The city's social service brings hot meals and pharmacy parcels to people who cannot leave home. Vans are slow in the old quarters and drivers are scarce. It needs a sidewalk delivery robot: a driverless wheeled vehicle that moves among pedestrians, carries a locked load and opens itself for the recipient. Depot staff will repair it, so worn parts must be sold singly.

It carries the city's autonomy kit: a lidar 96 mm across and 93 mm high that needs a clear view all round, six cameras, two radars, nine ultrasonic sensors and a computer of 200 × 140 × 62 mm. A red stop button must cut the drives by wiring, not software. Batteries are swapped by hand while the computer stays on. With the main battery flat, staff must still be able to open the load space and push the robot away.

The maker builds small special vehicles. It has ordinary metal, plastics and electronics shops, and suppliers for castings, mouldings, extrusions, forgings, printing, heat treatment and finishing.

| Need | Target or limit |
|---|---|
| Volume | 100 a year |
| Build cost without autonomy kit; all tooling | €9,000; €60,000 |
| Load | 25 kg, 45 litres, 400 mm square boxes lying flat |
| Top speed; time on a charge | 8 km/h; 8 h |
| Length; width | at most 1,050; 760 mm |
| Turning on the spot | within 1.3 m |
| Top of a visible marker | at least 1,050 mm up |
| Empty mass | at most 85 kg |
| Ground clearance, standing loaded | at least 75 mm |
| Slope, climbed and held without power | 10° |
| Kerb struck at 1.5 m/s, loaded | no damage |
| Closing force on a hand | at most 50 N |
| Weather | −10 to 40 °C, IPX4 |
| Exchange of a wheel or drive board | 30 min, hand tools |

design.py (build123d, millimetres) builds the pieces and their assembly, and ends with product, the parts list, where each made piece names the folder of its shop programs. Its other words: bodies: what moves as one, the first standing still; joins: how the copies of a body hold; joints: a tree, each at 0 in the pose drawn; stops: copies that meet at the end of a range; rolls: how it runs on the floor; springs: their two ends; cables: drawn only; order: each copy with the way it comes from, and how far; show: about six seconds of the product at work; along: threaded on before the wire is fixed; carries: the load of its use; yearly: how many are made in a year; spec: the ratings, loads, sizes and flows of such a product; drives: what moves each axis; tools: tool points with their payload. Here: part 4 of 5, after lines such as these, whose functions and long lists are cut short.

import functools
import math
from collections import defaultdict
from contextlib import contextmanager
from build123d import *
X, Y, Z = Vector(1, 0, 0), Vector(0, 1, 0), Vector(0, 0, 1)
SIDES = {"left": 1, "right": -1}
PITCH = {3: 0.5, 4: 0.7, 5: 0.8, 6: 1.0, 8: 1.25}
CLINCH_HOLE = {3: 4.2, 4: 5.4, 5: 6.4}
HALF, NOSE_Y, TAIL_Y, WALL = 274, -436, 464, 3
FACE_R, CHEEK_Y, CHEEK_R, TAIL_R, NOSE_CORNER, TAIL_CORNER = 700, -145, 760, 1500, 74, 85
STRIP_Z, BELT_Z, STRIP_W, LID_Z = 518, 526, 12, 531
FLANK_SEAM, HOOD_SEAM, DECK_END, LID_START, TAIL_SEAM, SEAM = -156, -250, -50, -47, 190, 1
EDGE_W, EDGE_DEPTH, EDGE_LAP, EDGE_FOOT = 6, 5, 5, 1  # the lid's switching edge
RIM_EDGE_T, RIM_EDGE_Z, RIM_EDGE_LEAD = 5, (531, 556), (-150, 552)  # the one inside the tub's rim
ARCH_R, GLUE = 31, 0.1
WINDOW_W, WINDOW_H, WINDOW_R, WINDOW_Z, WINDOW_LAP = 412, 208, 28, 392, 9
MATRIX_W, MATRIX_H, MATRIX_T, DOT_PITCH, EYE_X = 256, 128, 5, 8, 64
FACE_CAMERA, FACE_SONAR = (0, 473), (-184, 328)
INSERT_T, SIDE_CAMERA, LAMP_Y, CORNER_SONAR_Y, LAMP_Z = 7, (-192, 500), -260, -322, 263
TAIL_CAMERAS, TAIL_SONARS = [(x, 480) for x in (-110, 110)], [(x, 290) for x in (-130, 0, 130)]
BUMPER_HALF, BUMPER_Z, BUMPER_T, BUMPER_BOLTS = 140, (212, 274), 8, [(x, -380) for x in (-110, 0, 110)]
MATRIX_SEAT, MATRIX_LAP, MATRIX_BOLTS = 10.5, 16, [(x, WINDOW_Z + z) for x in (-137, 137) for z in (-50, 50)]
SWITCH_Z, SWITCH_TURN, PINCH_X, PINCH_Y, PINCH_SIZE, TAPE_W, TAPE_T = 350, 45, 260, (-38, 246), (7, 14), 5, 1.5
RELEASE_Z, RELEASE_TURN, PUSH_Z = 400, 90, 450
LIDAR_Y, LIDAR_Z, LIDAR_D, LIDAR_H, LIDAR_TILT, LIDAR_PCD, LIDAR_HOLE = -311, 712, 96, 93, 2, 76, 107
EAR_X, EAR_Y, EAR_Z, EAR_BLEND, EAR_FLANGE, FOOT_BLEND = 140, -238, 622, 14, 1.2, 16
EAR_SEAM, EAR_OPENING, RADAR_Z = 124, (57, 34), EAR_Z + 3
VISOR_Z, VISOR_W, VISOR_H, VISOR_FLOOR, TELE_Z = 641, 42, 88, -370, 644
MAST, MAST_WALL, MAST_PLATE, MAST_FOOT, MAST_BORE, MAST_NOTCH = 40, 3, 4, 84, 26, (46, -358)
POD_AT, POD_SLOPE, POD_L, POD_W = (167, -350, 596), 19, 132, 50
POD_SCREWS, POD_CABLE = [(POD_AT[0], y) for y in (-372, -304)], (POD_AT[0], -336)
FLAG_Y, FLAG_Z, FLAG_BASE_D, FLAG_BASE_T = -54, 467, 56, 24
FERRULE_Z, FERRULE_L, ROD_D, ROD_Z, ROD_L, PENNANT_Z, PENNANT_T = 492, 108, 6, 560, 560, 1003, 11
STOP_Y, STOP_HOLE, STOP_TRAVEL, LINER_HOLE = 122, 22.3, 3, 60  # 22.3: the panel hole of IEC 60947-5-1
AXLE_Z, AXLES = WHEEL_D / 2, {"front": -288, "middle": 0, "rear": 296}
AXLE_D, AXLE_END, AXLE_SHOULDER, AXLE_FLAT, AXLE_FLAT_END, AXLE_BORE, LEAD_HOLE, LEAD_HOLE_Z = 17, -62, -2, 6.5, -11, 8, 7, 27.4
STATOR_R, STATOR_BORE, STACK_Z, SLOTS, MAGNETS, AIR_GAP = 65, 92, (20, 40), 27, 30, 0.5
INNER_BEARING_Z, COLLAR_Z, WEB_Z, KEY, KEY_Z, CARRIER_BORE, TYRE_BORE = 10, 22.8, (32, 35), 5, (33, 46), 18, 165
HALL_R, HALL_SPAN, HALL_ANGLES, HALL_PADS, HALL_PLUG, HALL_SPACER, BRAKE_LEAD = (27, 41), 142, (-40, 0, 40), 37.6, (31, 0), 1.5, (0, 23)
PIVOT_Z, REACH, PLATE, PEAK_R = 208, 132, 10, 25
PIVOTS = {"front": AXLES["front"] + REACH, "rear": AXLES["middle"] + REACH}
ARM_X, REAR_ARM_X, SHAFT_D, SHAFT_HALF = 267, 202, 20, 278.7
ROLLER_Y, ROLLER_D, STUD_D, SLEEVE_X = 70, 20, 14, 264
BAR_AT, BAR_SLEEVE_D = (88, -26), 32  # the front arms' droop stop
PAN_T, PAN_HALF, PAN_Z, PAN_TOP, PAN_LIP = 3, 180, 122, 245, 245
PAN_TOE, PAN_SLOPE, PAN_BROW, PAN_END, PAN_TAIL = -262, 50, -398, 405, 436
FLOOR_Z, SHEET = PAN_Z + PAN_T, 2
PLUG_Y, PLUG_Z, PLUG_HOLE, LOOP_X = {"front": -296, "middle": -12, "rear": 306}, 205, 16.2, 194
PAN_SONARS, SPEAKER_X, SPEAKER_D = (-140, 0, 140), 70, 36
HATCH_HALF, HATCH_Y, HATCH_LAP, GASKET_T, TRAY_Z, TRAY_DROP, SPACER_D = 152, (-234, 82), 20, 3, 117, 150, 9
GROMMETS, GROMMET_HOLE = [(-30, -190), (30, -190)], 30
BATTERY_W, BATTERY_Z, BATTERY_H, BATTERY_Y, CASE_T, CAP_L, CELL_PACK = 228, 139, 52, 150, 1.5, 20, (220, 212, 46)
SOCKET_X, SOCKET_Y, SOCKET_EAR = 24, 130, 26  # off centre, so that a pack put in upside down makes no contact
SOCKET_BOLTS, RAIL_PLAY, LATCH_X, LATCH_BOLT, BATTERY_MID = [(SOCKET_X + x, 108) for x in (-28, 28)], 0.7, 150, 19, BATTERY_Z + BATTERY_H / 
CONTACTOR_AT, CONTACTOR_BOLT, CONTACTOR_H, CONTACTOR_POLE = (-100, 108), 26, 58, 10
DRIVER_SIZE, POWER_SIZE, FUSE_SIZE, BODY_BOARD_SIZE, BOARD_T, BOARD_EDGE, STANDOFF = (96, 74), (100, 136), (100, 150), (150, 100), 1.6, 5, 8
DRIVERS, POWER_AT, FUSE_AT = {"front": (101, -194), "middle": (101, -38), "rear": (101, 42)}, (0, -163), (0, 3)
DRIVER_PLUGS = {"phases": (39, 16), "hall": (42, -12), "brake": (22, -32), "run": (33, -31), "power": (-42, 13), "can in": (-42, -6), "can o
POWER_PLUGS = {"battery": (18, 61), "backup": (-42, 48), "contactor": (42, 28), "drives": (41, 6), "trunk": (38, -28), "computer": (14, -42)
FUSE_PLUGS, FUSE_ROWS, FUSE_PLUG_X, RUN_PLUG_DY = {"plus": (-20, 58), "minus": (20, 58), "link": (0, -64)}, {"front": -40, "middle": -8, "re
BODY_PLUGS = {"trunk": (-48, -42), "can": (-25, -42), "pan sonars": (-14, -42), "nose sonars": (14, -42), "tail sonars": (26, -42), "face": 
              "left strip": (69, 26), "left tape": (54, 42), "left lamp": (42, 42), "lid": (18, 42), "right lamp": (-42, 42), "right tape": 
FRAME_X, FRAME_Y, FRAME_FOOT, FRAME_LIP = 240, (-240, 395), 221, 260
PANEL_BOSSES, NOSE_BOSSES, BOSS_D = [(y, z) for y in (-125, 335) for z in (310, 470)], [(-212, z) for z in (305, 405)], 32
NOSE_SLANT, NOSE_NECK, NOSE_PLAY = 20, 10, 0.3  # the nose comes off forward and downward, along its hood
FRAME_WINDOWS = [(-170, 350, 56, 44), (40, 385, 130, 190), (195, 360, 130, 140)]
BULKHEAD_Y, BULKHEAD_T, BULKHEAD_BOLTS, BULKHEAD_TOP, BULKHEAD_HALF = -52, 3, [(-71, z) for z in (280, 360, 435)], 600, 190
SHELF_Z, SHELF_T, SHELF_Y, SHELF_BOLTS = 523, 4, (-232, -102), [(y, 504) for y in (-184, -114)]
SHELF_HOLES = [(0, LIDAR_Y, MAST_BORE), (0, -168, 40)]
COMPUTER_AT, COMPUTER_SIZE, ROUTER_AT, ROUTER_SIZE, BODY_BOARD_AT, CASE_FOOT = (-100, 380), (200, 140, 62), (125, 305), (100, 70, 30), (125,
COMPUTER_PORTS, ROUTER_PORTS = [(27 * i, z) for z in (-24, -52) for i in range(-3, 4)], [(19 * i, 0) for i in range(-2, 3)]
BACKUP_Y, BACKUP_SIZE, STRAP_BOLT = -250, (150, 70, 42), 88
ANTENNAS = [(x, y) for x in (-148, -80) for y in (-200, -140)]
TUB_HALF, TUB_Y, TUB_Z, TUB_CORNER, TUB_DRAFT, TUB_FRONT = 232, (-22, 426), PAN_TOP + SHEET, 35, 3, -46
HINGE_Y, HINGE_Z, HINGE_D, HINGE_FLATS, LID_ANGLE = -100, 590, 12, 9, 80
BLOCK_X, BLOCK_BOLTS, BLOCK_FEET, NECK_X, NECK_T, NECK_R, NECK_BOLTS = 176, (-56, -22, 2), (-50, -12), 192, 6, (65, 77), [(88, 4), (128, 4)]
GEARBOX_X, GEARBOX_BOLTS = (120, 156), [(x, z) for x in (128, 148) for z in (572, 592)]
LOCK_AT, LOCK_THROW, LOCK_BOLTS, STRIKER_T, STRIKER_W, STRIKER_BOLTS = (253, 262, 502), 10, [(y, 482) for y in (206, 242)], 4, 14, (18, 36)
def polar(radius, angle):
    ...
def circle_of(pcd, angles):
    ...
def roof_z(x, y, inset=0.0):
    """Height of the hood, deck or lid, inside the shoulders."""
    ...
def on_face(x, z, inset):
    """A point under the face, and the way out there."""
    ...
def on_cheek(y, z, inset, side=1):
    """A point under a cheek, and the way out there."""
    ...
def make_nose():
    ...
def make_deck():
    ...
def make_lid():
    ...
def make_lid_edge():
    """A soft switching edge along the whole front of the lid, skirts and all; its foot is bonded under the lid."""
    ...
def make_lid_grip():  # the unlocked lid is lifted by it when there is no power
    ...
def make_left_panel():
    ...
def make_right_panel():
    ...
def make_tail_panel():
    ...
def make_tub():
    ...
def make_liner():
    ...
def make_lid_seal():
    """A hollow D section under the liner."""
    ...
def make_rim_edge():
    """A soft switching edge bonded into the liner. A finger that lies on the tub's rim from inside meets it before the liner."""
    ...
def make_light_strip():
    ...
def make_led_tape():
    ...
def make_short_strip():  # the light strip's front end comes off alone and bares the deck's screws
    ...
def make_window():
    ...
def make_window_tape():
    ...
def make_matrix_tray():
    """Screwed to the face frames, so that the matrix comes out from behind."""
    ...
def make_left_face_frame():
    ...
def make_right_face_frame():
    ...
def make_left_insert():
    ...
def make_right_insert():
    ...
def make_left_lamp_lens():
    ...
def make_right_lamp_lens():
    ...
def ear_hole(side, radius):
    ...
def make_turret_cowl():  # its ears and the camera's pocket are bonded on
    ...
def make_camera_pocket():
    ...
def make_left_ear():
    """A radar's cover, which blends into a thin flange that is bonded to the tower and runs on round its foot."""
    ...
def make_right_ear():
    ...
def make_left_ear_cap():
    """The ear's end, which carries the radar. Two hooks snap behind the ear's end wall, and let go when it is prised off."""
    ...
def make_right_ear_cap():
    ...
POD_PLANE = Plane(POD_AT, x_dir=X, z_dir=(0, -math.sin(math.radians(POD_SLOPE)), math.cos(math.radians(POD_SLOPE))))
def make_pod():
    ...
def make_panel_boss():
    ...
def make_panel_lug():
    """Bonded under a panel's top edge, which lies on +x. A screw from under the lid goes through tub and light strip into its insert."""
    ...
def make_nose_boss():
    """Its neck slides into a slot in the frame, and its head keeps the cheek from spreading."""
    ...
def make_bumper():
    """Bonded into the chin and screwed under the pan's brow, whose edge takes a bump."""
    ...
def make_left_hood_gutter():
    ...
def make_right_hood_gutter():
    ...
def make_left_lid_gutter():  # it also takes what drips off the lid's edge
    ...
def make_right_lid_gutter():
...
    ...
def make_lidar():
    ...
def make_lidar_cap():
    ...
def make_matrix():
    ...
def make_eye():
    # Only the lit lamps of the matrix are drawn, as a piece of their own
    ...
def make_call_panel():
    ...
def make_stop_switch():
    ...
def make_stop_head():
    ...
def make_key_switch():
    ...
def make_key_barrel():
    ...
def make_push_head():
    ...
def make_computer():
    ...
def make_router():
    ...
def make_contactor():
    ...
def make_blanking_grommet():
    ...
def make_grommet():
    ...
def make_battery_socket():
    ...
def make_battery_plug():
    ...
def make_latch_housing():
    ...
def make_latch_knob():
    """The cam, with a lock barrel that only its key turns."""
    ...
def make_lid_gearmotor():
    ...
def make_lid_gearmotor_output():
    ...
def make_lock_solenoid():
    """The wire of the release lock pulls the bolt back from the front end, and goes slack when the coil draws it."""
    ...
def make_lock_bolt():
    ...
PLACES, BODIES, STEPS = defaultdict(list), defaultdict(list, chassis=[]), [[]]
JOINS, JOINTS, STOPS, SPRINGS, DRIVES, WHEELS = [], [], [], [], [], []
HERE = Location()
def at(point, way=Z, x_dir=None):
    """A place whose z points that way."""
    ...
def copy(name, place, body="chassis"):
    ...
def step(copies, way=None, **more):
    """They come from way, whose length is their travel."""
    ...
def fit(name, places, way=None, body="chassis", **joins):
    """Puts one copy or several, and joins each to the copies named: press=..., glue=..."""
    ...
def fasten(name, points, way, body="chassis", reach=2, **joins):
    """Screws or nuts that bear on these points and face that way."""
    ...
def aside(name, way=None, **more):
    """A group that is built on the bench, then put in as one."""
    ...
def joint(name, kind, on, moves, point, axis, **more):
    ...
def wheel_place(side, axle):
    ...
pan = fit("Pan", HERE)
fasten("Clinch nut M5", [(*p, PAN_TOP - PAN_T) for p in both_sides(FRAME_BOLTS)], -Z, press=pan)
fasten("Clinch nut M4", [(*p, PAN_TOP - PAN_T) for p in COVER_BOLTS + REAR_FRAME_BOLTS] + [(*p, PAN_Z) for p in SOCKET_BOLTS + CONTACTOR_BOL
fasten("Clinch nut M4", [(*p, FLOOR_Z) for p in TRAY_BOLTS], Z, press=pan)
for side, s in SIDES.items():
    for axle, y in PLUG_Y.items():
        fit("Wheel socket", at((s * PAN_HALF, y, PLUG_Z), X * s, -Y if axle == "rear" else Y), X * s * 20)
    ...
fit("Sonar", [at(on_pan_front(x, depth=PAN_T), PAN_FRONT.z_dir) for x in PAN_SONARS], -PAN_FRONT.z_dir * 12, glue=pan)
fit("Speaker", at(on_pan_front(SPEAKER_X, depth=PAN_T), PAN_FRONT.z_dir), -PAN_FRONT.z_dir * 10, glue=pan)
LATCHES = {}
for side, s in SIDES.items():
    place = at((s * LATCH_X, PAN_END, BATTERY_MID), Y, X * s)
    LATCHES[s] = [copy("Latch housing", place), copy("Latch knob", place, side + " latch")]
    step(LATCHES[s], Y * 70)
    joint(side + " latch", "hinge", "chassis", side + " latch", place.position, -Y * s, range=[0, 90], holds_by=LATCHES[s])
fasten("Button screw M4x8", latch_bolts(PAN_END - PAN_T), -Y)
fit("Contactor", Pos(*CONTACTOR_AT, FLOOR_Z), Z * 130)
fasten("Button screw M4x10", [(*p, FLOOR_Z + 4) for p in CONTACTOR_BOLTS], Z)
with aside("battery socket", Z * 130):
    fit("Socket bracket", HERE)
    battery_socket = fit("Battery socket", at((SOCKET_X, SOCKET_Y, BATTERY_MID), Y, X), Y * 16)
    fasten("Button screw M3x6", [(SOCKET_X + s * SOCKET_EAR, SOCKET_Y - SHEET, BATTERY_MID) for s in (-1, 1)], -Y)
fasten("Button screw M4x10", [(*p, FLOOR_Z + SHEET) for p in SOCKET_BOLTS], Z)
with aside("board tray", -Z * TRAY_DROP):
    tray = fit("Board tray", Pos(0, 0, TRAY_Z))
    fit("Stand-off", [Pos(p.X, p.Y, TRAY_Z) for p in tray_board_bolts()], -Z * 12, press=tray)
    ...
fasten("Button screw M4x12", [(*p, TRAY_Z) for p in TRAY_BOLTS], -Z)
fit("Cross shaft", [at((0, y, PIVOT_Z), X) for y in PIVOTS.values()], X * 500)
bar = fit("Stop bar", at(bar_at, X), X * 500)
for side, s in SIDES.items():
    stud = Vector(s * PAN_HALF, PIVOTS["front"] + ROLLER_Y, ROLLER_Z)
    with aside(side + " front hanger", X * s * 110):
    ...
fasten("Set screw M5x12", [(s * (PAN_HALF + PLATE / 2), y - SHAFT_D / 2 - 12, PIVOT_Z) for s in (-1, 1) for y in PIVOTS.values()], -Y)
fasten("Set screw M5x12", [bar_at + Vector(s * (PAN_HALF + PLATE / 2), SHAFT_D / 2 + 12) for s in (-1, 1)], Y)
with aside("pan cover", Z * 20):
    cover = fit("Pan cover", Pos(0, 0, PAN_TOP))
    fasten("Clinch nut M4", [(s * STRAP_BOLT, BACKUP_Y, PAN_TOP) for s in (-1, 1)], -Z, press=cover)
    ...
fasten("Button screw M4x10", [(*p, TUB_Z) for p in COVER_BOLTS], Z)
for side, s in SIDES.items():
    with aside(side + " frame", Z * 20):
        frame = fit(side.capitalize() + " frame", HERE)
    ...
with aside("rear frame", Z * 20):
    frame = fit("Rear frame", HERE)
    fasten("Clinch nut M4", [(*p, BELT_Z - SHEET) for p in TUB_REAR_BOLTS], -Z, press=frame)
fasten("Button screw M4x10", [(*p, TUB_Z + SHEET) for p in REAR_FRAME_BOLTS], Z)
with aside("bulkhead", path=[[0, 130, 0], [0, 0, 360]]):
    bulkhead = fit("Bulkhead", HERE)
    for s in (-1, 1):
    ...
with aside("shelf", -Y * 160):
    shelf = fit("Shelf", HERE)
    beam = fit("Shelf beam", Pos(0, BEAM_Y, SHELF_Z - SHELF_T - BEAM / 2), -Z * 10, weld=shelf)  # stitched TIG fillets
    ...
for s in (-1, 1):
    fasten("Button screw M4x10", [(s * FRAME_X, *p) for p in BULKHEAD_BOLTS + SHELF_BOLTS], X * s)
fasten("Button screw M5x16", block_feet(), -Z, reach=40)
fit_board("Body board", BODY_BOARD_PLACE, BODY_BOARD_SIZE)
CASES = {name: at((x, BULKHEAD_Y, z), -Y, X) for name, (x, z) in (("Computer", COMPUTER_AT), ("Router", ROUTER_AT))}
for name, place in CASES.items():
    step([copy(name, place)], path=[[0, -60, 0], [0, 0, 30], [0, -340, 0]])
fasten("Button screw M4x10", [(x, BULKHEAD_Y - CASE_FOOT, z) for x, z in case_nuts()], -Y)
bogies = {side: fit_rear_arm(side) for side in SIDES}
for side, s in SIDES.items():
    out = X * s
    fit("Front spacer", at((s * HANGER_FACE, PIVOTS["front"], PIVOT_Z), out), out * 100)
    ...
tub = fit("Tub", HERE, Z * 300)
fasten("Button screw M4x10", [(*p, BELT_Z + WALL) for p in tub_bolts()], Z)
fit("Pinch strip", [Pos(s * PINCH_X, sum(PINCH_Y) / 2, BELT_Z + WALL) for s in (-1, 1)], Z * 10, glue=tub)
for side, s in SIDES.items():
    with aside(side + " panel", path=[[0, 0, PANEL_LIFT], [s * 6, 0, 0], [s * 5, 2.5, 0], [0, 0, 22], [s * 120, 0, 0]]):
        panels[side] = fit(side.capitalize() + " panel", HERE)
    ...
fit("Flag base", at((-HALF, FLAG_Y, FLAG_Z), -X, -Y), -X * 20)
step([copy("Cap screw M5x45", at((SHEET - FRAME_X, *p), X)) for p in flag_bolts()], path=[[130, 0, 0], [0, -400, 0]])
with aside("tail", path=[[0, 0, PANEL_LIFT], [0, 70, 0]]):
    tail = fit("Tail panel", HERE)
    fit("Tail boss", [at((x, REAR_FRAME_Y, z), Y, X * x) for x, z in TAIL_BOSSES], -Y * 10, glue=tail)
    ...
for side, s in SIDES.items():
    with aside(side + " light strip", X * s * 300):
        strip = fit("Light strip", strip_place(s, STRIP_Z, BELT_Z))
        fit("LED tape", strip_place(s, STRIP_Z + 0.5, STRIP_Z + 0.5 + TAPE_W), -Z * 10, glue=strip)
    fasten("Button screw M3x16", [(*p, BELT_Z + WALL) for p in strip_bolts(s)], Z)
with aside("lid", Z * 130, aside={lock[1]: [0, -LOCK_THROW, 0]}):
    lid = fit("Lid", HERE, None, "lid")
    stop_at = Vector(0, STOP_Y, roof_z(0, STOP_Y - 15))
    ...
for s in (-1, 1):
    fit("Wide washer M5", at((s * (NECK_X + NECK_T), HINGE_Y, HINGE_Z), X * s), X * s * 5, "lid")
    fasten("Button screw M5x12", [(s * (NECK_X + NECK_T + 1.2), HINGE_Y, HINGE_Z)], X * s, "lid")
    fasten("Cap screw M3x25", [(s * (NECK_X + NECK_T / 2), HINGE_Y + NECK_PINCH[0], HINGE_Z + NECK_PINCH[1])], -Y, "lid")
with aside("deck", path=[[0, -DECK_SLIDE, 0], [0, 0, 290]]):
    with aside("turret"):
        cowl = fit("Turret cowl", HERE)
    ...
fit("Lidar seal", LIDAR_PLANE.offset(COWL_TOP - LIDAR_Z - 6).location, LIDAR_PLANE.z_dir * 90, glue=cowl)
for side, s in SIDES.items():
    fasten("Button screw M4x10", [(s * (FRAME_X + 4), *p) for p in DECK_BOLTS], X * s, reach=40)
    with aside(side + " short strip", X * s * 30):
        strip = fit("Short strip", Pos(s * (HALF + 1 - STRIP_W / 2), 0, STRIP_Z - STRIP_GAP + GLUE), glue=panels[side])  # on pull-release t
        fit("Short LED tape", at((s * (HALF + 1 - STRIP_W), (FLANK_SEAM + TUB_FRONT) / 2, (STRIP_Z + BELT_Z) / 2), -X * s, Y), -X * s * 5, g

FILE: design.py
# The nose is the service cover: it goes on last, when all leads are plugged, and three screws from below let it off again
with aside("nose", path=[[0, *(round(c, 1) for c in polar(-150, NOSE_SLANT))], [0, -160, 0]]):
    nose = fit("Nose", HERE)
    face = [fit(side.capitalize() + " face frame", HERE, Y * 40, glue=nose) for side in SIDES]
    with aside("matrix", Y * 40):
        matrix_tray, pivot = fit("Matrix tray", HERE), Pos(0, NOSE_Y + FACE_R)
        matrix = [copy("LED matrix", HERE)] + [copy("Eye", pivot * Rot(0, 0, s * math.degrees(EYE_X / FACE_R)) * pivot.inverse()) for s in (-1, 1)]
        step(matrix, -Y * 30)
        JOINS.append([matrix[0], matrix_tray, "glue"])  # on pull-release tape
    for place in MATRIX_BOLTS:
        point, out = on_face(*place, MATRIX_SEAT + WALL + 0.02)
        fasten("Tapping screw 2.9x9.5", [point], -out)
    fit("Bumper", HERE, Y * 60, glue=nose)
    window_tape = fit("Window tape", HERE, -Y * 10, glue=face)
    window = fit("Window", HERE, -Y * 10, glue=window_tape)
    for name, place in (("Fisheye camera", FACE_CAMERA), ("Sonar", FACE_SONAR)):
        point, out = on_face(*place, 2 * WALL + 0.1)
        fit(name, at(point, out, Z), -out * 12, glue=window)
    for side, s in SIDES.items():
        insert = fit(side.capitalize() + " insert", HERE, -X * s * 20, glue=nose)
        point, out = on_cheek(*SIDE_CAMERA, INSERT_T + 0.1, s)
        fit("Fisheye camera", at(point, out, Z), -out * 12, glue=insert)
        lens = fit(side.capitalize() + " lamp lens", HERE, -X * s * 20, glue=nose)
        point, out = on_cheek(CORNER_SONAR_Y, LAMP_Z, INSERT_T + 0.3, s)
        fit("Sonar", at(point, out), -out * 12, glue=lens)
        point, out = on_cheek(LAMP_Y, LAMP_Z, INSERT_T + 2, s)
        fit("Lamp", at(point, -out, Z), -out * 10, glue=lens)
        fit("Nose boss", [at((s * FRAME_X, *p), X * s, Y) for p in NOSE_BOSSES], -X * s * 10, glue=nose)
        fit(side.capitalize() + " hood gutter", HERE, Y * 40, glue=nose)
    pod = fit("Pod", HERE, Z * 10)
    for x, y in POD_SCREWS:
        fasten("Tapping screw 4.2x16", [(x, y, min(roof_z(x + dx, y - 3.6, WALL) for dx in (0, 2)) - 0.1)], -Z)
    fit("Call panel", POD_PLANE.location, POD_PLANE.z_dir * 8, glue=pod)
fasten("Button screw M5x16", [(*p, PAN_TOP - PAN_T - BUMPER_T) for p in BUMPER_BOLTS], -Z)
with aside("flag", Z * 16):
    flag_foot = Vector(-HALF - FLAG_SOCKET, FLAG_Y, FERRULE_Z)
    ferrule = fit("Ferrule", Pos(flag_foot))
    rod = fit("Flag rod", Pos(flag_foot + Z * (ROD_Z - FERRULE_Z)), Z * 50, glue=ferrule)
    fit("Pennant", Pos(flag_foot + Z * (PENNANT_Z - FERRULE_Z)), Z * 130, glue=rod)
with aside("battery", Y * 300, aside={knob: [s * 20, 0, 0] for s, (_, knob) in LATCHES.items()}):
    middle = Pos(0, 0, BATTERY_MID)
    half = fit("Battery half", middle * Pos(0, sum(CASE_Y) / 2), None, "battery")
    fit("Cell pack", Pos(0, sum(CASE_Y) / 2, BATTERY_Z + CASE_T), Z * 40, "battery", glue=half)
    with aside("battery nose", Z * 40):
        battery_nose = fit("Battery nose", middle, None, "battery")
        fit("Battery plug", at((SOCKET_X, BATTERY_Y, BATTERY_MID), Y, X), Y * 40, "battery", glue=battery_nose)
    battery_face = fit("Battery face", middle, Y * 25, "battery")
    fit("Battery half", middle * Pos(0, sum(CASE_Y) / 2) * Rot(0, 180, 0), Z * 30, "battery")
    for s in (-1, 1):
        fasten("Tapping screw 2.9x9.5", [(*p, BATTERY_MID + s * BATTERY_H / 2) for p in case_bolts()], Z * s, "battery")
    fit("Battery gasket", at((0, PAN_END + 2, BATTERY_MID), -Y, X), -Y * 280, "battery", glue=battery_face)

joint("lock", "slide", "chassis", "lock bolt", LOCK_AT, -Y, range=[0, LOCK_THROW])
joint("lid", "hinge", "chassis", "lid", (0, HINGE_Y, HINGE_Z), X, range=[0, LID_ANGLE], after={"lock": LOCK_THROW})
joint("stop button", "slide", "lid", "stop head", stop_at, -Z, range=[0, STOP_TRAVEL], holds_by=stop_button)
joint("key", "hinge", "chassis", "key barrel", (0, TAIL_Y, SWITCH_Z), Y, range=[-SWITCH_TURN, SWITCH_TURN], holds_by=key_switch)
joint("release", "hinge", "chassis", "release barrel", (0, TAIL_Y, RELEASE_Z), Y, range=[0, RELEASE_TURN], holds_by=release)
joint("push button", "slide", "chassis", "push head", (0, TAIL_Y, PUSH_Z), -Y, range=[0, STOP_TRAVEL], holds_by=push_button)
joint("battery", "slide", "chassis", "battery", (0, PAN_END, BATTERY_MID), Y, range=[0, PAN_END - BATTERY_Y + 20], after={side + " latch": 90 for side in SIDES}, comes_out=True)
# It shuts with half its current, onto two rubber stops that bring the striker's hole before the bolt. Pinch strips and both edges trip at 25 N, upon which it stops and lifts again
# Its output's encoder and the bolt's switch tell that it is shut and locked. Without power a key in the tail draws the bolt, and 40 N at the grip lift the lid through the clutch
DRIVES.append({"joint": "lid", "by": gearmotor, "rated": 8, "peak": 16, "speed": 30, "brake": True})
DRIVES.append({"joint": "lock", "by": lock, "rated": 10, "peak": 15, "speed": 100})


# ---------------------------------------------------------------- Harness

CABLES, BEND = [], 3.6  # radius of a bend, in diameters
# With the robot on a stand the tray is let down 150 with all leads plugged: each lead from the pan has a loop, and none lies over a shaft or the stop bar
LOOP_Z, WHEEL_LOOPS = 168, {"front": (78, -204), "middle": (54, -26), "rear": (98, 36)}


def run(d, points, body="chassis", bend=BEND):
    """Stations along straight runs whose corners are rounded."""
    points = [Vector(*p) for p in points]
    ways = [(b - a).normalized() for a, b in zip(points, points[1:])]
    stations = [(points[0], ways[0])]
    for corner, before, after in zip(points[1:], ways, ways[1:]):
        lead = bend * d * math.tan(math.radians(before.get_angle(after)) / 2)
        stations += [(corner - before * lead, before), (corner + after * lead, after)]
    stations.append((points[-1], ways[-1]))
    return [[body, [round(c, 1) for c in p], [round(c, 3) for c in way]] for p, way in stations]


def cable(d, *points, body="chassis", colour="black", then=(), bend=BEND):
    CABLES.append({"d": d, "finish": colour + " rubber", "through": run(d, points, body, bend) + list(then)})


def plug(place, xy, rise):
    """A plug on a board, and a point that far above it."""
    return [(place * Pos(*xy, BOARD_T + z)).position for z in (0, rise)]


def on_tray(place, xy, z):
    """A plug on the tray, and the point above it at that height."""
    return plug(place, xy, z - TRAY_Z - STANDOFF - BOARD_T)


def wire_wheel(side, axle, driver):
    s, place, arm = SIDES[side], wheel_place(side, axle), f"{side} {axle} arm"
    local = lambda *points: [(place * Pos(*p)).position for p in points]
    y, back = PLUG_Y[axle], -1 if axle == "rear" else 1
    reach, middle = WHEEL_LOOPS[axle]
    for name, d, dy, dz in (("phases", 4.5, 0, 3), ("hall", 3, -3, -3), ("brake", 2.5, 3, -3)):
        foot, knee = on_tray(driver, DRIVER_PLUGS[name], LOOP_Z)
        lane, z, wall = middle + (foot.Y - DRIVERS[axle][1]) / 2, PLUG_Z + dz, s * (142 - 2 * dy * s * back)
        onward = {"front": [(wall, lane, z)], "middle": [], "rear": [(wall, lane, z), (wall, PIVOTS["rear"], z - 18)]}[axle]
        cable(d, foot, knee, (s * reach, lane, LOOP_Z), (s * reach, lane, z), *onward, (wall, y + dy, z), (s * (PAN_HALF - 14), y + dy, z))
    for name, d, dy, rise in (("power", 4.5, 0, 40), ("run", 3, RUN_PLUG_DY, 33)):
        cable(d, *plug(FUSE_PLACE, (s * FUSE_PLUG_X, FUSE_ROWS[axle] + dy), rise), *plug(driver, DRIVER_PLUGS[name], rise)[::-1], colour="orange")
    way_out, board = [(0, 0, 16), (0, 0, LEAD_HOLE_Z), (19, 0, LEAD_HOLE_Z)], WEB_Z[0] - HALL_SPACER - BOARD_T
    turn = Vector(s * LOOP_X, AXLES[axle], AXLE_Z)
    cable(6, *local(way_out[0]), turn, turn + Y * back * 26, body=arm, then=[["chassis", [s * LOOP_X, y + back * 24, PLUG_Z], [0, -back, 0]]])
    for a, colour in ((-80, "yellow"), (-95, "green"), (-110, "blue")):
        cable(2.2, *local(*way_out, (*polar(24, -45), 26), (*polar(31, a), 26), (*polar(38, a), 15.5), (*polar(STATOR_R - 15.5, a), 15.5)), body=arm, colour=colour)
    cable(1.4, *local(*way_out, (*HALL_PLUG, board - 0.6)), body=arm, colour="grey")
    cable(1.2, *local(*way_out, (15, 15, 25), (*BRAKE_LEAD, 25), (*BRAKE_LEAD, WEB_Z[1])), body=arm, colour="red")
    for a in HALL_ANGLES:  # laced into the valley between two coils, under the winding's ring and 5 clear of the cover
        valley, inner, z = a + 180 / SLOTS, polar(HALL_PADS, a), STACK_Z[0] - 2.5
        cable(0.8, *local((*polar(STATOR_R - 1, a + 1.3), z), (*polar(STATOR_R - 1, valley), z), (*polar(STATOR_R - 21, valley), z), (*inner, z), (*inner, board)), body=arm, colour="white")


def down_to_pan(side, dx, dy, top=285, low=213):
    x, y = GROMMETS[side > 0]
    return (x + dx, y + dy, top), (x + dx, y + dy, low)


def along_flank(s, z, x=195):
    """Between frame and side panel, then in through the frame's front window."""
    return (s * 254, FRAME_WINDOWS[0][0], z), (s * x, FRAME_WINDOWS[0][0], z)


def round_tail(s, z):
    return (s * 205, 437, z), (s * 252, 398, z)


def tail_loop(s, z, x, y, width):
    """Slack for the tail panel to be lifted off and unplugged."""
    return [(s * (x + dx), y, z - dz) for dx, dz in ((0, 0), (0, 70), (width, 70), (width, 0))]


def down_the_shelf(dx, dy):
    x, y, _ = SHELF_HOLES[1]
    return (x + dx, y + dy, 552), (x + dx, y + dy, 480)


def service_loop(x, y=-300, top=440):
    """Slack for the nose to be drawn off and set down with its leads plugged."""
    return (x, y - 22, top), (x, y - 22, top - 135), (x, y + 22, top - 135), (x, y + 22, top)


def to_socket(name, xy, depth, rise):
    return [(CASES[name] * Pos(*xy, depth + z)).position for z in (rise, 0)]


def to_computer(port, rise=50):
    return to_socket("Computer", COMPUTER_PORTS[port], COMPUTER_SIZE[2], rise)


def to_router(port, rise=50):
    return to_socket("Router", ROUTER_PORTS[port], ROUTER_SIZE[2], rise)


def to_body_board(name, rise=70):
    return plug(BODY_BOARD_PLACE, BODY_PLUGS[name], rise)[::-1]


def behind(point, out, run=25):
    """The back of a sensor, and a point further in."""
    return point, point - out * run


# In the pan
drivers = driver_places()
for (side, axle), place in drivers.items():
    wire_wheel(side, axle, place)
bus = [drivers[side, axle] for side, axles in (("left", AXLES), ("right", reversed(AXLES))) for axle in axles]
cable(3, *to_body_board("can", 125)[::-1], *down_to_pan(1, 7, 3, low=192), (50, -98, 192), (72, -98, 174), *on_tray(bus[0], DRIVER_PLUGS["can in"], 174)[::-1], colour="violet")
for one, other in zip(bus, bus[1:]):
    cable(3, *plug(one, DRIVER_PLUGS["can out"], 28), *plug(other, DRIVER_PLUGS["can in"], 28)[::-1], colour="violet")
for dx, colour in ((8, "black"), (-8, "red")):
    cable(6.5, (SOCKET_X + dx, BATTERY_Y + 10, BATTERY_MID), (SOCKET_X + dx, sum(CASE_Y) / 2 - CELL_PACK[1] / 2, BATTERY_MID), body="battery", colour=colour)
(x, y), z, back = CONTACTOR_AT, FLOOR_Z + CONTACTOR_H - 2, SOCKET_Y - 12
arch_z = PAN_TOP - 10
cable(6.5, (SOCKET_X + 8, back, BATTERY_MID), (SOCKET_X + 8, back - 24, BATTERY_MID), (SOCKET_X + 8, back - 24, arch_z), (36, 10, arch_z), *on_tray(FUSE_PLACE, FUSE_PLUGS["minus"], 170)[::-1])
cable(6.5, (SOCKET_X - 8, back, BATTERY_MID), (SOCKET_X - 8, 83, BATTERY_MID), (-45, y, z), (x + CONTACTOR_POLE + 5, y, z), colour="red")
cable(6.5, (x - CONTACTOR_POLE, y - 5, z), (x - CONTACTOR_POLE, y - 29, z), (x - CONTACTOR_POLE, y - 29, arch_z), (-50, 20, arch_z), *on_tray(FUSE_PLACE, FUSE_PLUGS["plus"], 180)[::-1], colour="red")
cable(4.5, (SOCKET_X, back, BATTERY_MID), (SOCKET_X, 85, BATTERY_MID), (4, 40, 220), (4, -20, 220), (8, -45, 166), *on_tray(POWER_PLACE, POWER_PLUGS["battery"], 166)[::-1], colour="orange")
cable(3.5, (x, y - 20, FLOOR_Z + 30), (x, y - 36, FLOOR_Z + 30), (-60, y - 36, 180), (-14, 10, 210), (-14, -25, 210), (-14, -48, LOOP_Z), (-8, -105, LOOP_Z), *on_tray(POWER_PLACE, POWER_PLUGS["contactor"], 176)[::-1], colour="grey")
cable(4, *plug(POWER_PLACE, POWER_PLUGS["drives"], 30), (28, -135, 157), (32, -90, 157), *plug(FUSE_PLACE, FUSE_PLUGS["link"], 30)[::-1], colour="orange")
x, y, z = -BACKUP_SIZE[0] / 2, BACKUP_Y, TUB_Z + BACKUP_SIZE[2] - 8
cable(4, (x, y + 25, z), (x - 30, y + 25, z), (x - 30, GROMMETS[0][1], z), *down_to_pan(-1, -6, 0, z), (-62, -256, 213), (-62, -256, 175), *on_tray(POWER_PLACE, POWER_PLUGS["backup"], 175)[::-1], colour="orange")
cable(8, *on_tray(POWER_PLACE, POWER_PLUGS["trunk"], 174), (70, -288, 174), (8, -286, 213), *down_to_pan(1, -2, -4, 330)[::-1], *to_body_board("trunk", 100))
cable(6, *on_tray(POWER_PLACE, POWER_PLUGS["computer"], 174), (12, -288, 174), (-52, -286, 213), *down_to_pan(-1, 3, -4, 328)[::-1], *to_computer(13, 50)[1:])
sonars = [behind(on_pan_front(x, depth=PAN_T + 14), PAN_FRONT.z_dir) for x in PAN_SONARS]
for one, other in zip(sonars, sonars[1:]):
    cable(2.5, *one, *other[::-1])
cable(2.5, *sonars[-1], (110, -250, 230), (60, -184, 230), *down_to_pan(1, 0, 6, low=230)[::-1], *to_body_board("pan sonars", 110))
cable(2.5, *behind(on_pan_front(SPEAKER_X, depth=PAN_T + 18), PAN_FRONT.z_dir, 14), (50, -270, 230), (0, -230, 230), (-10, -184, 230), *down_to_pan(-1, 0, 6, low=230)[::-1], *to_computer(12, 40))

# Shelf and turret
cable(5, *to_computer(6, 40)[::-1], *to_router(0, 72), colour="blue")
cable(4, *to_computer(5, 60)[::-1], *to_body_board("link", 80))
for k, (x, y) in enumerate(ANTENNAS):
    cable(2.8, (x, y, SHELF_Z + 14), (x, y, 556), *down_the_shelf(-12, 4 * k - 6), *to_router(1 + k, 90))
cable(6, LIDAR_PLANE.origin, (0, LIDAR_Y, 465), (-60, -215, 440), *to_computer(4, 70))
cable(3, (0, LIDAR_Y - 30, TELE_Z - 14), (0, LIDAR_Y - 30, 612), (30, LIDAR_Y - 22, 598), (30, LIDAR_Y + 20, 555), *down_the_shelf(4, -8), *to_computer(3))
for k, s in enumerate(SIDES.values()):
    cable(4, (s * (EAR_X - WALL - 14), EAR_Y - 8, RADAR_Z), ear_hole(s, 115), ear_hole(s, 40), ear_hole(s, 40) - Z * 73, *down_the_shelf(6 + 6 * k, 6), *to_computer(2 - k))

# In the nose
cable(3, *behind(*on_face(*FACE_CAMERA, 2 * WALL + 14), 30), *service_loop(-110), *to_computer(10, 60))
cable(5, (0, NOSE_Y + 22, WINDOW_Z), (0, NOSE_Y + 52, WINDOW_Z), (60, -370, 440), *service_loop(110), *to_body_board("face", 90))
cable(4, (*POD_CABLE, POD_AT[2] + 1.5), (*POD_CABLE, 480), *service_loop(130), *to_computer(11, 90))
sonars = [behind(*on_cheek(CORNER_SONAR_Y, LAMP_Z, INSERT_T + 14.3, s), 20) for s in (1, -1)] + [behind(*on_face(*FACE_SONAR, 2 * WALL + 14))]
cable(2.5, *sonars[0], (170, -375, 300), (-170, -375, 300), *sonars[1][::-1])
cable(2.5, *sonars[1], *sonars[2][::-1])
cable(2.5, *sonars[2], (-160, -365, 440), *service_loop(-130), *to_body_board("nose sonars", 130))
for k, (side, s) in enumerate(SIDES.items()):
    point, _ = on_cheek(*SIDE_CAMERA, INSERT_T + 9, s)
    cable(3, point - Z * 10, point - Z * 35, (s * 250, -262, 465), (s * 210, -322, 470), *service_loop(s * 190), *to_computer(9 - k, 70 + 10 * k))
    cable(2.5, *behind(*on_cheek(LAMP_Y, LAMP_Z, INSERT_T + 10, s), 20), (s * 205, -345, 440), *service_loop(s * 160), *to_body_board(side + " lamp", 120))

# Flanks, tail and lid
for k, (side, s) in enumerate(SIDES.items()):
    x, z = s * TAIL_CAMERAS[1][0], TAIL_CAMERAS[1][1]
    cable(3, (x + s * 10, 448, z), *tail_loop(s, z, 140, 446, 24), *round_tail(s, z), (s * 254, 370, 390), *along_flank(s, 364), *to_computer(7 * k, 56))
    cable(2.5, (s * (HALF + 1 - STRIP_W - TAPE_T), -120, STRIP_Z + 4), (s * 251, -120, STRIP_Z + 4), (s * 251, -158, 495), (s * 251, -158, 340), (s * 195, -158, 340), *to_body_board(side + " tape", 90))
    cable(2, *[(s * (HALF + 1 - STRIP_W - TAPE_T - inward), y, STRIP_Z + 3) for inward, y in ((0, -56), (9, -56), (9, -35), (0, -35))])
    z = BELT_Z + WALL + PINCH_SIZE[1] / 2
    cable(2, (s * PINCH_X, PINCH_Y[0], z), (s * 258, -50.5, z), (s * 258, -50.5, 500), (s * 258, -92, 494), (s * 258, -92, 420), *along_flank(s, 356), *to_body_board(side + " strip", 100))
for (x, z), (other, _) in zip(TAIL_SONARS, TAIL_SONARS[1:]):
    cable(2.5, (x + 10, 449, z), (other - 10, 449, z))
x, z = TAIL_SONARS[-1]
cable(2.5, (x, 447, z + 10), (x, 446, 375), *tail_loop(1, 375, 156, 446, 20), *round_tail(1, 375), *along_flank(1, 348), *to_body_board("tail sonars", 100))
cable(3.5, (10.5, TAIL_Y - 24, SWITCH_Z), (50, TAIL_Y - 24, SWITCH_Z), (80, 438, 385), *tail_loop(1, 385, 142, 438, 28), *round_tail(1, 385), *along_flank(1, 343), *to_body_board("key", 60))
cable(2.5, *[(x, TAIL_Y - 24, z) for x, z in ((-10.5, PUSH_Z), (-32, PUSH_Z), (-32, SWITCH_Z), (-10.5, SWITCH_Z))])
motor_end = Vector(sum(GEARBOX_X) / 2, BULKHEAD_Y - 20, HINGE_Z - 90)
cable(3.5, motor_end, motor_end - Z * 18, (motor_end.X, -115, 482), *to_body_board("lid", 55))
x, y, z = LOCK_AT
cable(3.5, (x - 5, y - 38, z - 12), (x - 5, y - 38, z - 50), (x - 8, 60, 400), *along_flank(1, 336), *to_body_board("lock", 80))
# The release lock's Bowden cable; its wide bow in the flank gives way when the tail panel is lifted off
cable(5, (10.5, TAIL_Y - 24, RELEASE_Z), (120, TAIL_Y - 24, RELEASE_Z), (195, 440, 402), (258, 405, 404), (258, 90, 404), (x, 90, z), (x, y - 74, z), bend=9, colour="grey")
# The leads of stop button and front edge follow the goosenecks, and twist on the hinge's axis
x = NECK_X + NECK_T + 8
swan = [(x, HINGE_Y + y, HINGE_Z + z) for y, z in circle_of(sum(NECK_R), (-25, -55, -85))]
cable(3, (0, STOP_Y - 10.5, 588), (0, 70, 588), (120, -5, 579), (x, -5, 579), *swan, (x, HINGE_Y, HINGE_Z), (x + 12, HINGE_Y, HINGE_Z), body="lid",
      then=run(3, [(x + 14, HINGE_Y, HINGE_Z), (x + 26, HINGE_Y, HINGE_Z), (x + 20, HINGE_Y + 8, 500), (x + 10, HINGE_Y, 450), *to_body_board("stop", 50)]))
foot = Vector(-160, LID_START + EDGE_W + 2, roof_z(160, LID_START + EDGE_W + 2, WALL + GLUE + EDGE_FOOT))
cable(2.5, foot, foot + Vector(0, 4, -12), (-160, -20, 579), (-x, -20, 579), *[(-x, y, z) for _, y, z in swan], (-x, HINGE_Y, HINGE_Z), (-x - 12, HINGE_Y, HINGE_Z), body="lid",
      then=run(2.5, [(-x - 14, HINGE_Y, HINGE_Z), (-x - 26, HINGE_Y, HINGE_Z), (-x - 20, HINGE_Y + 8, 500), (-x, HINGE_Y, 470), (20, HINGE_Y, 470), *to_body_board("lid edge", 45)]))
x, z = RIM_EDGE_LEAD
foot = Vector(x, foot.Y, roof_z(-x, foot.Y, WALL + GLUE + EDGE_FOOT))
cable(2, foot, foot + Vector(0, 4, -12), (x, -24, 579), (x, -24, z), (x, -11, z), body="lid")


def copies(name, part):
    return [place * part for place in PLACES[name]]


if __name__ == "__main__":
    assembly = Compound(children=[
        *copies("Nose", make_nose()),  # Nose
        *copies("Deck", make_deck()),  # Deck
        *copies("Lid", make_lid()),  # Lid
        *copies("Left panel", make_left_panel()),  # Left panel
        *copies("Right panel", make_right_panel()),  # Right panel
        *copies("Tail panel", make_tail_panel()),  # Tail panel
        *copies("Tub", make_tub()),  # Tub
        *copies("Liner", make_liner()),  # Liner
        *copies("Lid grip", make_lid_grip()),  # Lid grip
        *copies("Light strip", make_light_strip()),  # Light strip
        *copies("Short strip", make_short_strip()),  # Short strip
        *copies("Window", make_window()),  # Window
        *copies("Left face frame", make_left_face_frame()),  # Left face frame
        *copies("Right face frame", make_right_face_frame()),  # Right face frame
        *copies("Matrix tray", make_matrix_tray()),  # Matrix tray
        *copies("Left insert", make_left_insert()),  # Left insert
        *copies("Right insert", make_right_insert()),  # Right insert
        *copies("Left lamp lens", make_left_lamp_lens()),  # Left lamp lens
        *copies("Right lamp lens", make_right_lamp_lens()),  # Right lamp lens
        *copies("Turret cowl", make_turret_cowl()),  # Turret cowl
        *copies("Camera pocket", make_camera_pocket()),  # Camera pocket
        *copies("Left ear", make_left_ear()),  # Left ear
        *copies("Right ear", make_right_ear()),  # Right ear
        *copies("Left ear cap", make_left_ear_cap()),  # Left ear cap
        *copies("Right ear cap", make_right_ear_cap()),  # Right ear cap
        *copies("Pod", make_pod()),  # Pod
        *copies("Panel boss", make_panel_boss()),  # Panel boss
        *copies("Panel lug", make_panel_lug()),  # Panel lug
        *copies("Nose boss", make_nose_boss()),  # Nose boss
        *copies("Bumper", make_bumper()),  # Bumper
        *copies("Left hood gutter", make_left_hood_gutter()),  # Left hood gutter
        *copies("Right hood gutter", make_right_hood_gutter()),  # Right hood gutter
        *copies("Left lid gutter", make_left_lid_gutter()),  # Left lid gutter
        *copies("Right lid gutter", make_right_lid_gutter()),  # Right lid gutter
        *copies("Tail boss", make_tail_boss()),  # Tail boss
        *copies("Left deck foot", make_left_deck_foot()),  # Left deck foot
        *copies("Right deck foot", make_right_deck_foot()),  # Right deck foot
        *copies("Left lid bracket", make_left_lid_bracket()),  # Left lid bracket
        *copies("Right lid bracket", make_right_lid_bracket()),  # Right lid bracket
        *copies("Striker block", make_striker_block()),  # Striker block
        *copies("Flag base", make_flag_base()),  # Flag base
        *copies("Ferrule", make_ferrule()),  # Ferrule
        *copies("Flag spacer", make_flag_spacer()),  # Flag spacer
        *copies("Pennant", make_pennant()),  # Pennant
        *copies("Axle", make_axle()),  # Axle
        *copies("Stator carrier", make_stator_carrier()),  # Stator carrier
        *copies("Rim", make_rim()),  # Rim
        *copies("Motor cover", make_motor_cover()),  # Motor cover
        *copies("Tyre", make_tyre()),  # Tyre
        *copies("Wheel disc", make_wheel_disc()),  # Wheel disc
        *copies("Hall board", make_hall_board()),  # Hall board
        *copies("Front arm", make_front_arm()),  # Front arm
        *copies("Middle arm", make_middle_arm()),  # Middle arm
        *copies("Rear arm", make_rear_arm()),  # Rear arm
        *copies("Front peak cover", make_front_peak_cover()),  # Front peak cover

        *copies("Middle peak cover", make_middle_peak_cover()),  # Middle peak cover
        *copies("Knuckle", make_knuckle()),  # Knuckle
        *copies("Rear knuckle", make_rear_knuckle()),  # Rear knuckle
        *copies("Axle cap", make_axle_cap()),  # Axle cap
        *copies("Leaf spring", make_leaf_spring()),  # Leaf spring
        *copies("Leaf clamp", make_leaf_clamp()),  # Leaf clamp
        *copies("Arm hub", make_arm_hub()),  # Arm hub
        *copies("Cross shaft", make_cross_shaft()),  # Cross shaft
        *copies("Stop bar", make_stop_bar()),  # Stop bar
        *copies("Roller stud", make_roller_stud()),  # Roller stud
        *copies("Front spacer", make_front_spacer()),  # Front spacer
        *copies("Rear spacer", make_rear_spacer()),  # Rear spacer
        *copies("Front roller", make_front_roller()),  # Front roller
        *copies("Bogie roller", make_bogie_roller()),  # Bogie roller
        *copies("End washer", make_end_washer()),  # End washer
        *copies("Buffer post", make_buffer_post()),  # Buffer post
        *copies("Front hanger", make_front_hanger()),  # Front hanger
        *copies("Rear hanger", make_rear_hanger()),  # Rear hanger
        *copies("Pan", make_pan()),  # Pan
        *copies("Pan cover", make_pan_cover()),  # Pan cover
        *copies("Board tray", make_board_tray()),  # Board tray
        *copies("Tray gasket", make_tray_gasket()),  # Tray gasket
        *copies("Battery strap", make_battery_strap()),  # Battery strap
        *copies("Battery rail", make_battery_rail()),  # Battery rail
        *copies("Battery half", make_battery_half()),  # Battery half
        *copies("Battery nose", make_battery_nose()),  # Battery nose
        *copies("Battery face", make_battery_face()),  # Battery face
        *copies("Battery gasket", make_battery_gasket()),  # Battery gasket
        *copies("Socket bracket", make_socket_bracket()),  # Socket bracket
        *copies("Wheel driver", make_wheel_driver()),  # Wheel driver
        *copies("Power board", make_power_board()),  # Power board
        *copies("Fuse board", make_fuse_board()),  # Fuse board
        *copies("Body board", make_body_board()),  # Body board
        *copies("Left frame", make_left_frame()),  # Left frame
        *copies("Right frame", make_right_frame()),  # Right frame
        *copies("Rear frame", make_rear_frame()),  # Rear frame
        *copies("Bulkhead", make_bulkhead()),  # Bulkhead
        *copies("Shelf", make_shelf()),  # Shelf
        *copies("Shelf beam", make_shelf_beam()),  # Shelf beam
        *copies("Shelf rib", make_shelf_rib()),  # Shelf rib
        *copies("Mast", make_mast()),  # Mast
        *copies("Mast foot", make_mast_foot()),  # Mast foot
        *copies("Mast head", make_mast_head()),  # Mast head
        *copies("Hinge block", make_hinge_block()),  # Hinge block
        *copies("Hinge bush", make_hinge_bush()),  # Hinge bush
        *copies("Hinge shaft", make_hinge_shaft()),  # Hinge shaft
        *copies("Gooseneck", make_gooseneck()),  # Gooseneck
        *copies("Striker", make_striker()),  # Striker
        *copies("Stator core", make_stator_core()),  # Stator core
        *copies("Stator winding", make_winding()),  # Stator winding
        *copies("Magnet ring", make_magnet_ring()),  # Magnet ring
        *copies("Hall sensor", make_hall_sensor()),  # Hall sensor
        *copies("Brake", make_brake()),  # Brake
        *copies("Brake lining", make_brake_lining()),  # Brake lining
        *copies("Bearing 6004 inner", make_bearing_ring("6004", False)),  # Bearing 6004 inner
        *copies("Bearing 6004 outer", make_bearing_ring("6004", True)),  # Bearing 6004 outer
        *copies("Bearing 6202 inner", make_bearing_ring("6202", False)),  # Bearing 6202 inner
        *copies("Bearing 6202 outer", make_bearing_ring("6202", True)),  # Bearing 6202 outer
        *copies("Lip seal", ring(20, 30, 5)),  # Lip seal
        *copies("Wave washer", ring(20.3, 26, COLLAR_Z - INNER_BEARING_Z - 12)),  # Wave washer
        *copies("Hall spacer", ring(3.2, 6, HALL_SPACER)),  # Hall spacer
        *copies("O-ring", make_o_ring()),  # O-ring
        *copies("Axle key", make_key(KEY, KEY_Z[1] - KEY_Z[0])),  # Axle key
        *copies("Hinge key", make_key(*HINGE_KEY[:2])),  # Hinge key
        *copies("Pivot bush", make_pivot_bush()),  # Pivot bush
        *copies("Stop sleeve", ring(STUD_D + 0.04, ROLLER_D, ARM_X + PLATE - SLEEVE_X)),  # Stop sleeve
        *copies("Bar sleeve", ring(SHAFT_D + 0.04, BAR_SLEEVE_D, ARM_X + PLATE - SLEEVE_X)),  # Bar sleeve
        *copies("E-clip", make_e_clip()),  # E-clip
        *copies("Buffer", make_buffer()),  # Buffer
        *copies("Wheel socket", make_wheel_socket()),  # Wheel socket
        *copies("Sonar", make_sonar()),  # Sonar
        *copies("Speaker", make_speaker()),  # Speaker
        *copies("Fisheye camera", make_fisheye_camera()),  # Fisheye camera
        *copies("Tele camera", make_tele_camera()),  # Tele camera
        *copies("Lidar", make_lidar()),  # Lidar
        *copies("Lidar cap", make_lidar_cap()),  # Lidar cap
        *copies("Radar", make_slab(44, 32, 14)),  # Radar
        *copies("Antenna", ring(0, 46, 14)),  # Antenna
        *copies("LED matrix", make_matrix()),  # LED matrix
        *copies("Eye", make_eye()),  # Eye
        *copies("Lamp", make_slab(14, 60, 8)),  # Lamp
        *copies("LED tape", make_led_tape()),  # LED tape
        *copies("Short LED tape", make_slab(100, TAPE_W, TAPE_T, 0.5)),  # Short LED tape
        *copies("Call panel", make_call_panel()),  # Call panel
        *copies("Stop switch", make_stop_switch()),  # Stop switch
        *copies("Stop head", make_stop_head()),  # Stop head
        *copies("Key switch", make_key_switch()),  # Key switch
        *copies("Key barrel", make_key_barrel()),  # Key barrel
        *copies("Release lock", make_key_switch()),  # Release lock
        *copies("Release barrel", make_key_barrel()),  # Release barrel
        *copies("Push switch", make_key_switch()),  # Push switch
        *copies("Push head", make_push_head()),  # Push head
        *copies("Lid seal", make_lid_seal()),  # Lid seal
        *copies("Window tape", make_window_tape()),  # Window tape
        *copies("Lid stop", make_lid_stop()),  # Lid stop
        *copies("Lid edge", make_lid_edge()),  # Lid edge
        *copies("Rim edge", make_rim_edge()),  # Rim edge
        *copies("Pinch strip", make_slab(PINCH_SIZE[0], PINCH_Y[1] - PINCH_Y[0], PINCH_SIZE[1], 1)),  # Pinch strip
        *copies("Contactor", make_contactor()),  # Contactor
        *copies("Computer", make_computer()),  # Computer
        *copies("Router", make_router()),  # Router
        *copies("Cell pack", make_slab(*CELL_PACK, 6)),  # Cell pack
        *copies("Backup battery", make_slab(*BACKUP_SIZE, 5)),  # Backup battery
        *copies("Battery socket", make_battery_socket()),  # Battery socket
        *copies("Battery plug", make_battery_plug()),  # Battery plug
        *copies("Latch housing", make_latch_housing()),  # Latch housing
        *copies("Latch knob", make_latch_knob()),  # Latch knob
        *copies("Lid gearmotor", make_lid_gearmotor()),  # Lid gearmotor
        *copies("Lid gearmotor output", make_lid_gearmotor_output()),  # Lid gearmotor output
        *copies("Lock solenoid", make_lock_solenoid()),  # Lock solenoid
        *copies("Lock bolt", make_lock_bolt()),  # Lock bolt
        *copies("Flag rod", ring(0, ROD_D, ROD_L)),  # Flag rod
        *copies("Thermal pad", make_slab(50, 40, STANDOFF - PAN_T + 1)),  # Thermal pad
        *copies("Axle grommet", ring(6, AXLE_BORE, 12)),  # Axle grommet
        *copies("Lead sleeve", ring(5.8, LEAD_HOLE - 0.1, 10)),  # Lead sleeve
        *copies("Lidar seal", ring(LIDAR_D - 2, LIDAR_HOLE + 0.6, 7)),  # Lidar seal
        *copies("Cable bush", ring(MAST_BORE - 4, MAST_BORE - 0.1, SHELF_T + MAST_PLATE + 1)),  # Cable bush
        *copies("Grommet", make_grommet()),  # Grommet
        *copies("Breather", make_breather()),  # Breather
        *copies("Blanking grommet", make_blanking_grommet()),  # Blanking grommet
        *copies("Gasket spacer", ring(4.3, SPACER_D, PAN_Z - PAN_T - TRAY_Z)),  # Gasket spacer
        *copies("Panel nut M16", make_panel_nut(16, 24, 8)),  # Panel nut M16
        *copies("Panel nut M22", make_panel_nut(22, 27, 5)),  # Panel nut M22
        *copies("Wide washer M5", ring(5.3, 15, 1.2)),  # Wide washer M5
        *copies("Wide washer M6", ring(6.4, 18, 1.6)),  # Wide washer M6
        *copies("Stand-off", ring(3, CLINCH_HOLE[3], STANDOFF)),  # Stand-off
        *copies("Threaded insert M3", ring(3, 4, -6)),  # Threaded insert M3
        *copies("Clinch nut M4", make_clinch_nut(4)),  # Clinch nut M4
        *copies("Clinch nut M5", make_clinch_nut(5)),  # Clinch nut M5
        *copies("Cap screw M3x25", make_cap_screw(3, 25)),  # Cap screw M3x25
        *copies("Cap screw M5x16", make_cap_screw(5, 16)),  # Cap screw M5x16
        *copies("Cap screw M5x20", make_cap_screw(5, 20)),  # Cap screw M5x20
        *copies("Cap screw M5x45", make_cap_screw(5, 45)),  # Cap screw M5x45
        *copies("Cap screw M6x20", make_cap_screw(6, 20)),  # Cap screw M6x20
        *copies("Cap screw M6x70", make_cap_screw(6, 70)),  # Cap screw M6x70
        *copies("Button screw M3x10", make_button_screw(3, 10)),  # Button screw M3x10
        *copies("Button screw M3x12", make_button_screw(3, 12)),  # Button screw M3x12
        *copies("Button screw M3x16", make_button_screw(3, 16)),  # Button screw M3x16
        *copies("Button screw M3x6", make_button_screw(3, 6)),  # Button screw M3x6
        *copies("Button screw M4x10", make_button_screw(4, 10)),  # Button screw M4x10
        *copies("Button screw M4x12", make_button_screw(4, 12)),  # Button screw M4x12
        *copies("Button screw M4x8", make_button_screw(4, 8)),  # Button screw M4x8
        *copies("Button screw M5x10", make_button_screw(5, 10)),  # Button screw M5x10
        *copies("Button screw M5x12", make_button_screw(5, 12)),  # Button screw M5x12
        *copies("Button screw M5x16", make_button_screw(5, 16)),  # Button screw M5x16
        *copies("Button screw M6x12", make_button_screw(6, 12)),  # Button screw M6x12
        *copies("Button screw M6x20", make_button_screw(6, 20)),  # Button screw M6x20
        *copies("Button screw M8x16", make_button_screw(8, 16)),  # Button screw M8x16
        *copies("Set screw M5x12", make_set_screw(5, 12)),  # Set screw M5x12
        *copies("Tapping screw 2.9x9.5", make_tapping_screw(2.9, 9.5)),  # Tapping screw 2.9x9.5
        *copies("Tapping screw 4.2x13", make_tapping_screw(4.2, 13)),  # Tapping screw 4.2x13
        *copies("Tapping screw 4.2x16", make_tapping_screw(4.2, 16)),  # Tapping screw 4.2x16
        *copies("Tapping screw 4.2x19", make_tapping_screw(4.2, 19)),  # Tapping screw 4.2x19
    ])


def thread(d, start, end, male=False, pitch=None):
    return {"male": male, "d": d, "pitch": pitch or PITCH[d], "from": list(start), "to": list(end)}


def made(folder, material, finish, **more):
    return {"folder": folder, "material": material, "finish": finish, **more}


def bought(name, finish=None, grams=None, **more):
    return {"bought": name, **({"finish": finish, "grams": grams} if finish else {}), **more}


product = {
    "name": "Six-wheeled sidewalk delivery robot",
    "yearly": 100,
    "pieces": {
        "Nose": made("nose", "ASA", "white plastic"),
        "Deck": made("deck", "ASA", "white plastic"),
        "Lid": made("lid", "ASA", "white plastic"),
        "Left panel": made("left_panel", "ASA", "white plastic"),
        "Right panel": made("right_panel", "ASA", "white plastic"),
        "Tail panel": made("tail_panel", "ASA", "white plastic"),
        "Tub": made("tub", "ASA", "light grey plastic"),
        "Liner": made("liner", "ASA", "light grey plastic"),
        "Lid grip": made("lid_grip", "PA12", "white plastic"),
        "Light strip": made("light_strip", "acrylic", "#f02a1e plastic"),
        "Short strip": made("short_strip", "acrylic", "#f02a1e plastic"),
        "Window": made("window", "acrylic", "#0c0c0e tinted clear"),
        "Left face frame": made("left_face_frame", "PA12", "black plastic"),
        "Right face frame": made("right_face_frame", "PA12", "black plastic"),
        "Matrix tray": made("matrix_tray", "PA12", "black plastic"),
        "Left insert": made("left_insert", "PA12", "#3a3a3c plastic"),
        "Right insert": made("right_insert", "PA12", "#3a3a3c plastic"),
        "Left lamp lens": made("left_lamp_lens", "PETG", "#3a3a3c plastic"),
        "Right lamp lens": made("right_lamp_lens", "PETG", "#3a3a3c plastic"),
        "Turret cowl": made("turret_cowl", "ASA", "white plastic"),
        "Camera pocket": made("camera_pocket", "PA12", "white plastic"),
        "Left ear": made("left_ear", "PA12", "white plastic"),
        "Right ear": made("right_ear", "PA12", "white plastic"),
        "Left ear cap": made("left_ear_cap", "PA12", "white plastic"),
        "Right ear cap": made("right_ear_cap", "PA12", "white plastic"),
        "Pod": made("pod", "PA12", "white plastic"),
        "Panel boss": made("panel_boss", "PA12", "white plastic"),
        "Panel lug": made("panel_lug", "PA12", "white plastic"),
        "Nose boss": made("nose_boss", "PA12", "white plastic"),
        "Bumper": made("bumper", "PA12", "white plastic"),
        "Left hood gutter": made("left_hood_gutter", "PA12", "white plastic"),
        "Right hood gutter": made("right_hood_gutter", "PA12", "white plastic"),
        "Left lid gutter": made("left_lid_gutter", "PA12", "white plastic"),
        "Right lid gutter": made("right_lid_gutter", "PA12", "white plastic"),
        "Tail boss": made("tail_boss", "PA12", "white plastic"),
        "Left deck foot": made("left_deck_foot", "PA12", "white plastic"),
        "Right deck foot": made("right_deck_foot", "PA12", "white plastic"),
        "Left lid bracket": made("left_lid_bracket", "PA12", "white plastic"),
        "Right lid bracket": made("right_lid_bracket", "PA12", "white plastic"),
        "Striker block": made("striker_block", "PA12", "white plastic"),
        "Flag base": made("flag_base", "aluminium 6061-T6", "#77797b anodised aluminium", threads=[thread(8, (0, FERRULE_Z - FLAG_Z, FLAG_SOCKET), (0, FERRULE_Z - FLAG_Z - 14, FLAG_SOCKET))]),
        "Ferrule": made("ferrule", "aluminium 6061-T6", "black anodised aluminium", threads=[thread(8, (0, 0, -12), (0, 0, -2.5), True)]),
        "Flag spacer": made("flag_spacer", "PA12", "white plastic"),
        "Pennant": made("pennant", "PA12", "#e8262b plastic"),
        "Axle": made("axle", "alloy steel 42CrMo4", "nickel"),
        "Stator carrier": made("stator_carrier", "aluminium 6061-T6", "aluminium"),
        "Rim": made("rim", "aluminium 6061-T6", "#3c403e anodised aluminium"),
        "Motor cover": made("motor_cover", "aluminium 6061-T6", "#3c403e anodised aluminium"),
        "Tyre": made("tyre", "rubber NR", "#404340 rubber"),
        "Wheel disc": made("wheel_disc", "ASA", "#3c403e plastic"),
        "Hall board": made("hall_board", "FR4", "green plastic"),
        "Front arm": made("front_arm", "aluminium 6061-T6", "#4a4f4c paint"),
        "Middle arm": made("middle_arm", "aluminium 6061-T6", "#4a4f4c paint"),
        "Rear arm": made("rear_arm", "aluminium 6061-T6", "#4a4f4c paint"),
        "Front peak cover": made("front_peak_cover", "PA12", "#4a4f4c plastic"),
        "Middle peak cover": made("middle_peak_cover", "PA12", "#4a4f4c plastic"),
        "Knuckle": made("knuckle", "aluminium 6061-T6", "#5c615e anodised aluminium"),
        "Rear knuckle": made("rear_knuckle", "aluminium 6061-T6", "#5c615e anodised aluminium"),
        "Axle cap": made("axle_cap", "aluminium 6061-T6", "black anodised aluminium"),
        "Leaf spring": made("leaf_spring", "spring steel", "black paint"),
        "Leaf clamp": made("leaf_clamp", "stainless steel 304", "stainless steel"),
        "Arm hub": made("arm_hub", "aluminium 6061-T6", "#4a4f4c anodised aluminium"),
        "Cross shaft": made("cross_shaft", "alloy steel 42CrMo4", "nickel"),
        "Stop bar": made("stop_bar", "alloy steel 42CrMo4", "zinc steel"),
        "Roller stud": made("roller_stud", "alloy steel 42CrMo4", "zinc steel"),
        "Front spacer": made("front_spacer", "acetal (POM)", "black plastic"),
        "Rear spacer": made("rear_spacer", "acetal (POM)", "black plastic"),
        "Front roller": made("front_roller", "acetal (POM)", "black plastic"),
        "Bogie roller": made("bogie_roller", "acetal (POM)", "black plastic"),
        "End washer": made("end_washer", "stainless steel 304", "#4a4f4c paint"),
        "Buffer post": made("buffer_post", "aluminium 6061-T6", "black anodised aluminium"),
        "Front hanger": made("front_hanger", "aluminium 6061-T6", "black paint"),
        "Rear hanger": made("rear_hanger", "aluminium 6061-T6", "black paint"),
        "Pan": made("pan", "aluminium 5052-H32", "#222425 paint"),
        "Pan cover": made("pan_cover", "aluminium 5052-H32", "#222425 paint"),
        "Board tray": made("board_tray", "aluminium 5052-H32", "#222425 paint"),
        "Tray gasket": made("tray_gasket", "foam", "black foam"),
        "Battery strap": made("battery_strap", "aluminium 5052-H32", "aluminium"),
        "Battery rail": made("battery_rail", "PA12", "grey plastic"),
        "Battery half": made("battery_half", "aluminium 5052-H32", "aluminium"),
        "Battery nose": made("battery_nose", "PA12", "black plastic"),
        "Battery face": made("battery_face", "PA12", "black plastic"),
        "Battery gasket": made("battery_gasket", "foam", "black foam"),
        "Socket bracket": made("socket_bracket", "aluminium 5052-H32", "aluminium"),
        "Wheel driver": made("wheel_driver", "FR4", "green plastic"),
        "Power board": made("power_board", "FR4", "green plastic"),
        "Fuse board": made("fuse_board", "FR4", "green plastic"),
        "Body board": made("body_board", "FR4", "green plastic"),
        "Left frame": made("left_frame", "aluminium 5052-H32", "aluminium"),
        "Right frame": made("right_frame", "aluminium 5052-H32", "aluminium"),
        "Rear frame": made("rear_frame", "aluminium 5052-H32", "aluminium"),
        "Bulkhead": made("bulkhead", "aluminium 5052-H32", "aluminium"),
        "Shelf": made("shelf", "aluminium 5052-H32", "aluminium"),
        "Shelf beam": made("shelf_beam", "aluminium 6063-T6", "aluminium"),
        "Shelf rib": made("shelf_rib", "aluminium 5052-H32", "aluminium"),
        "Mast": made("mast", "aluminium 6063-T6", "aluminium"),
        "Mast foot": made("mast_foot", "aluminium 6061-T6", "aluminium"),
        "Mast head": made("mast_head", "aluminium 6061-T6", "aluminium"),
        "Hinge block": made("hinge_block", "aluminium 6061-T6", "aluminium"),
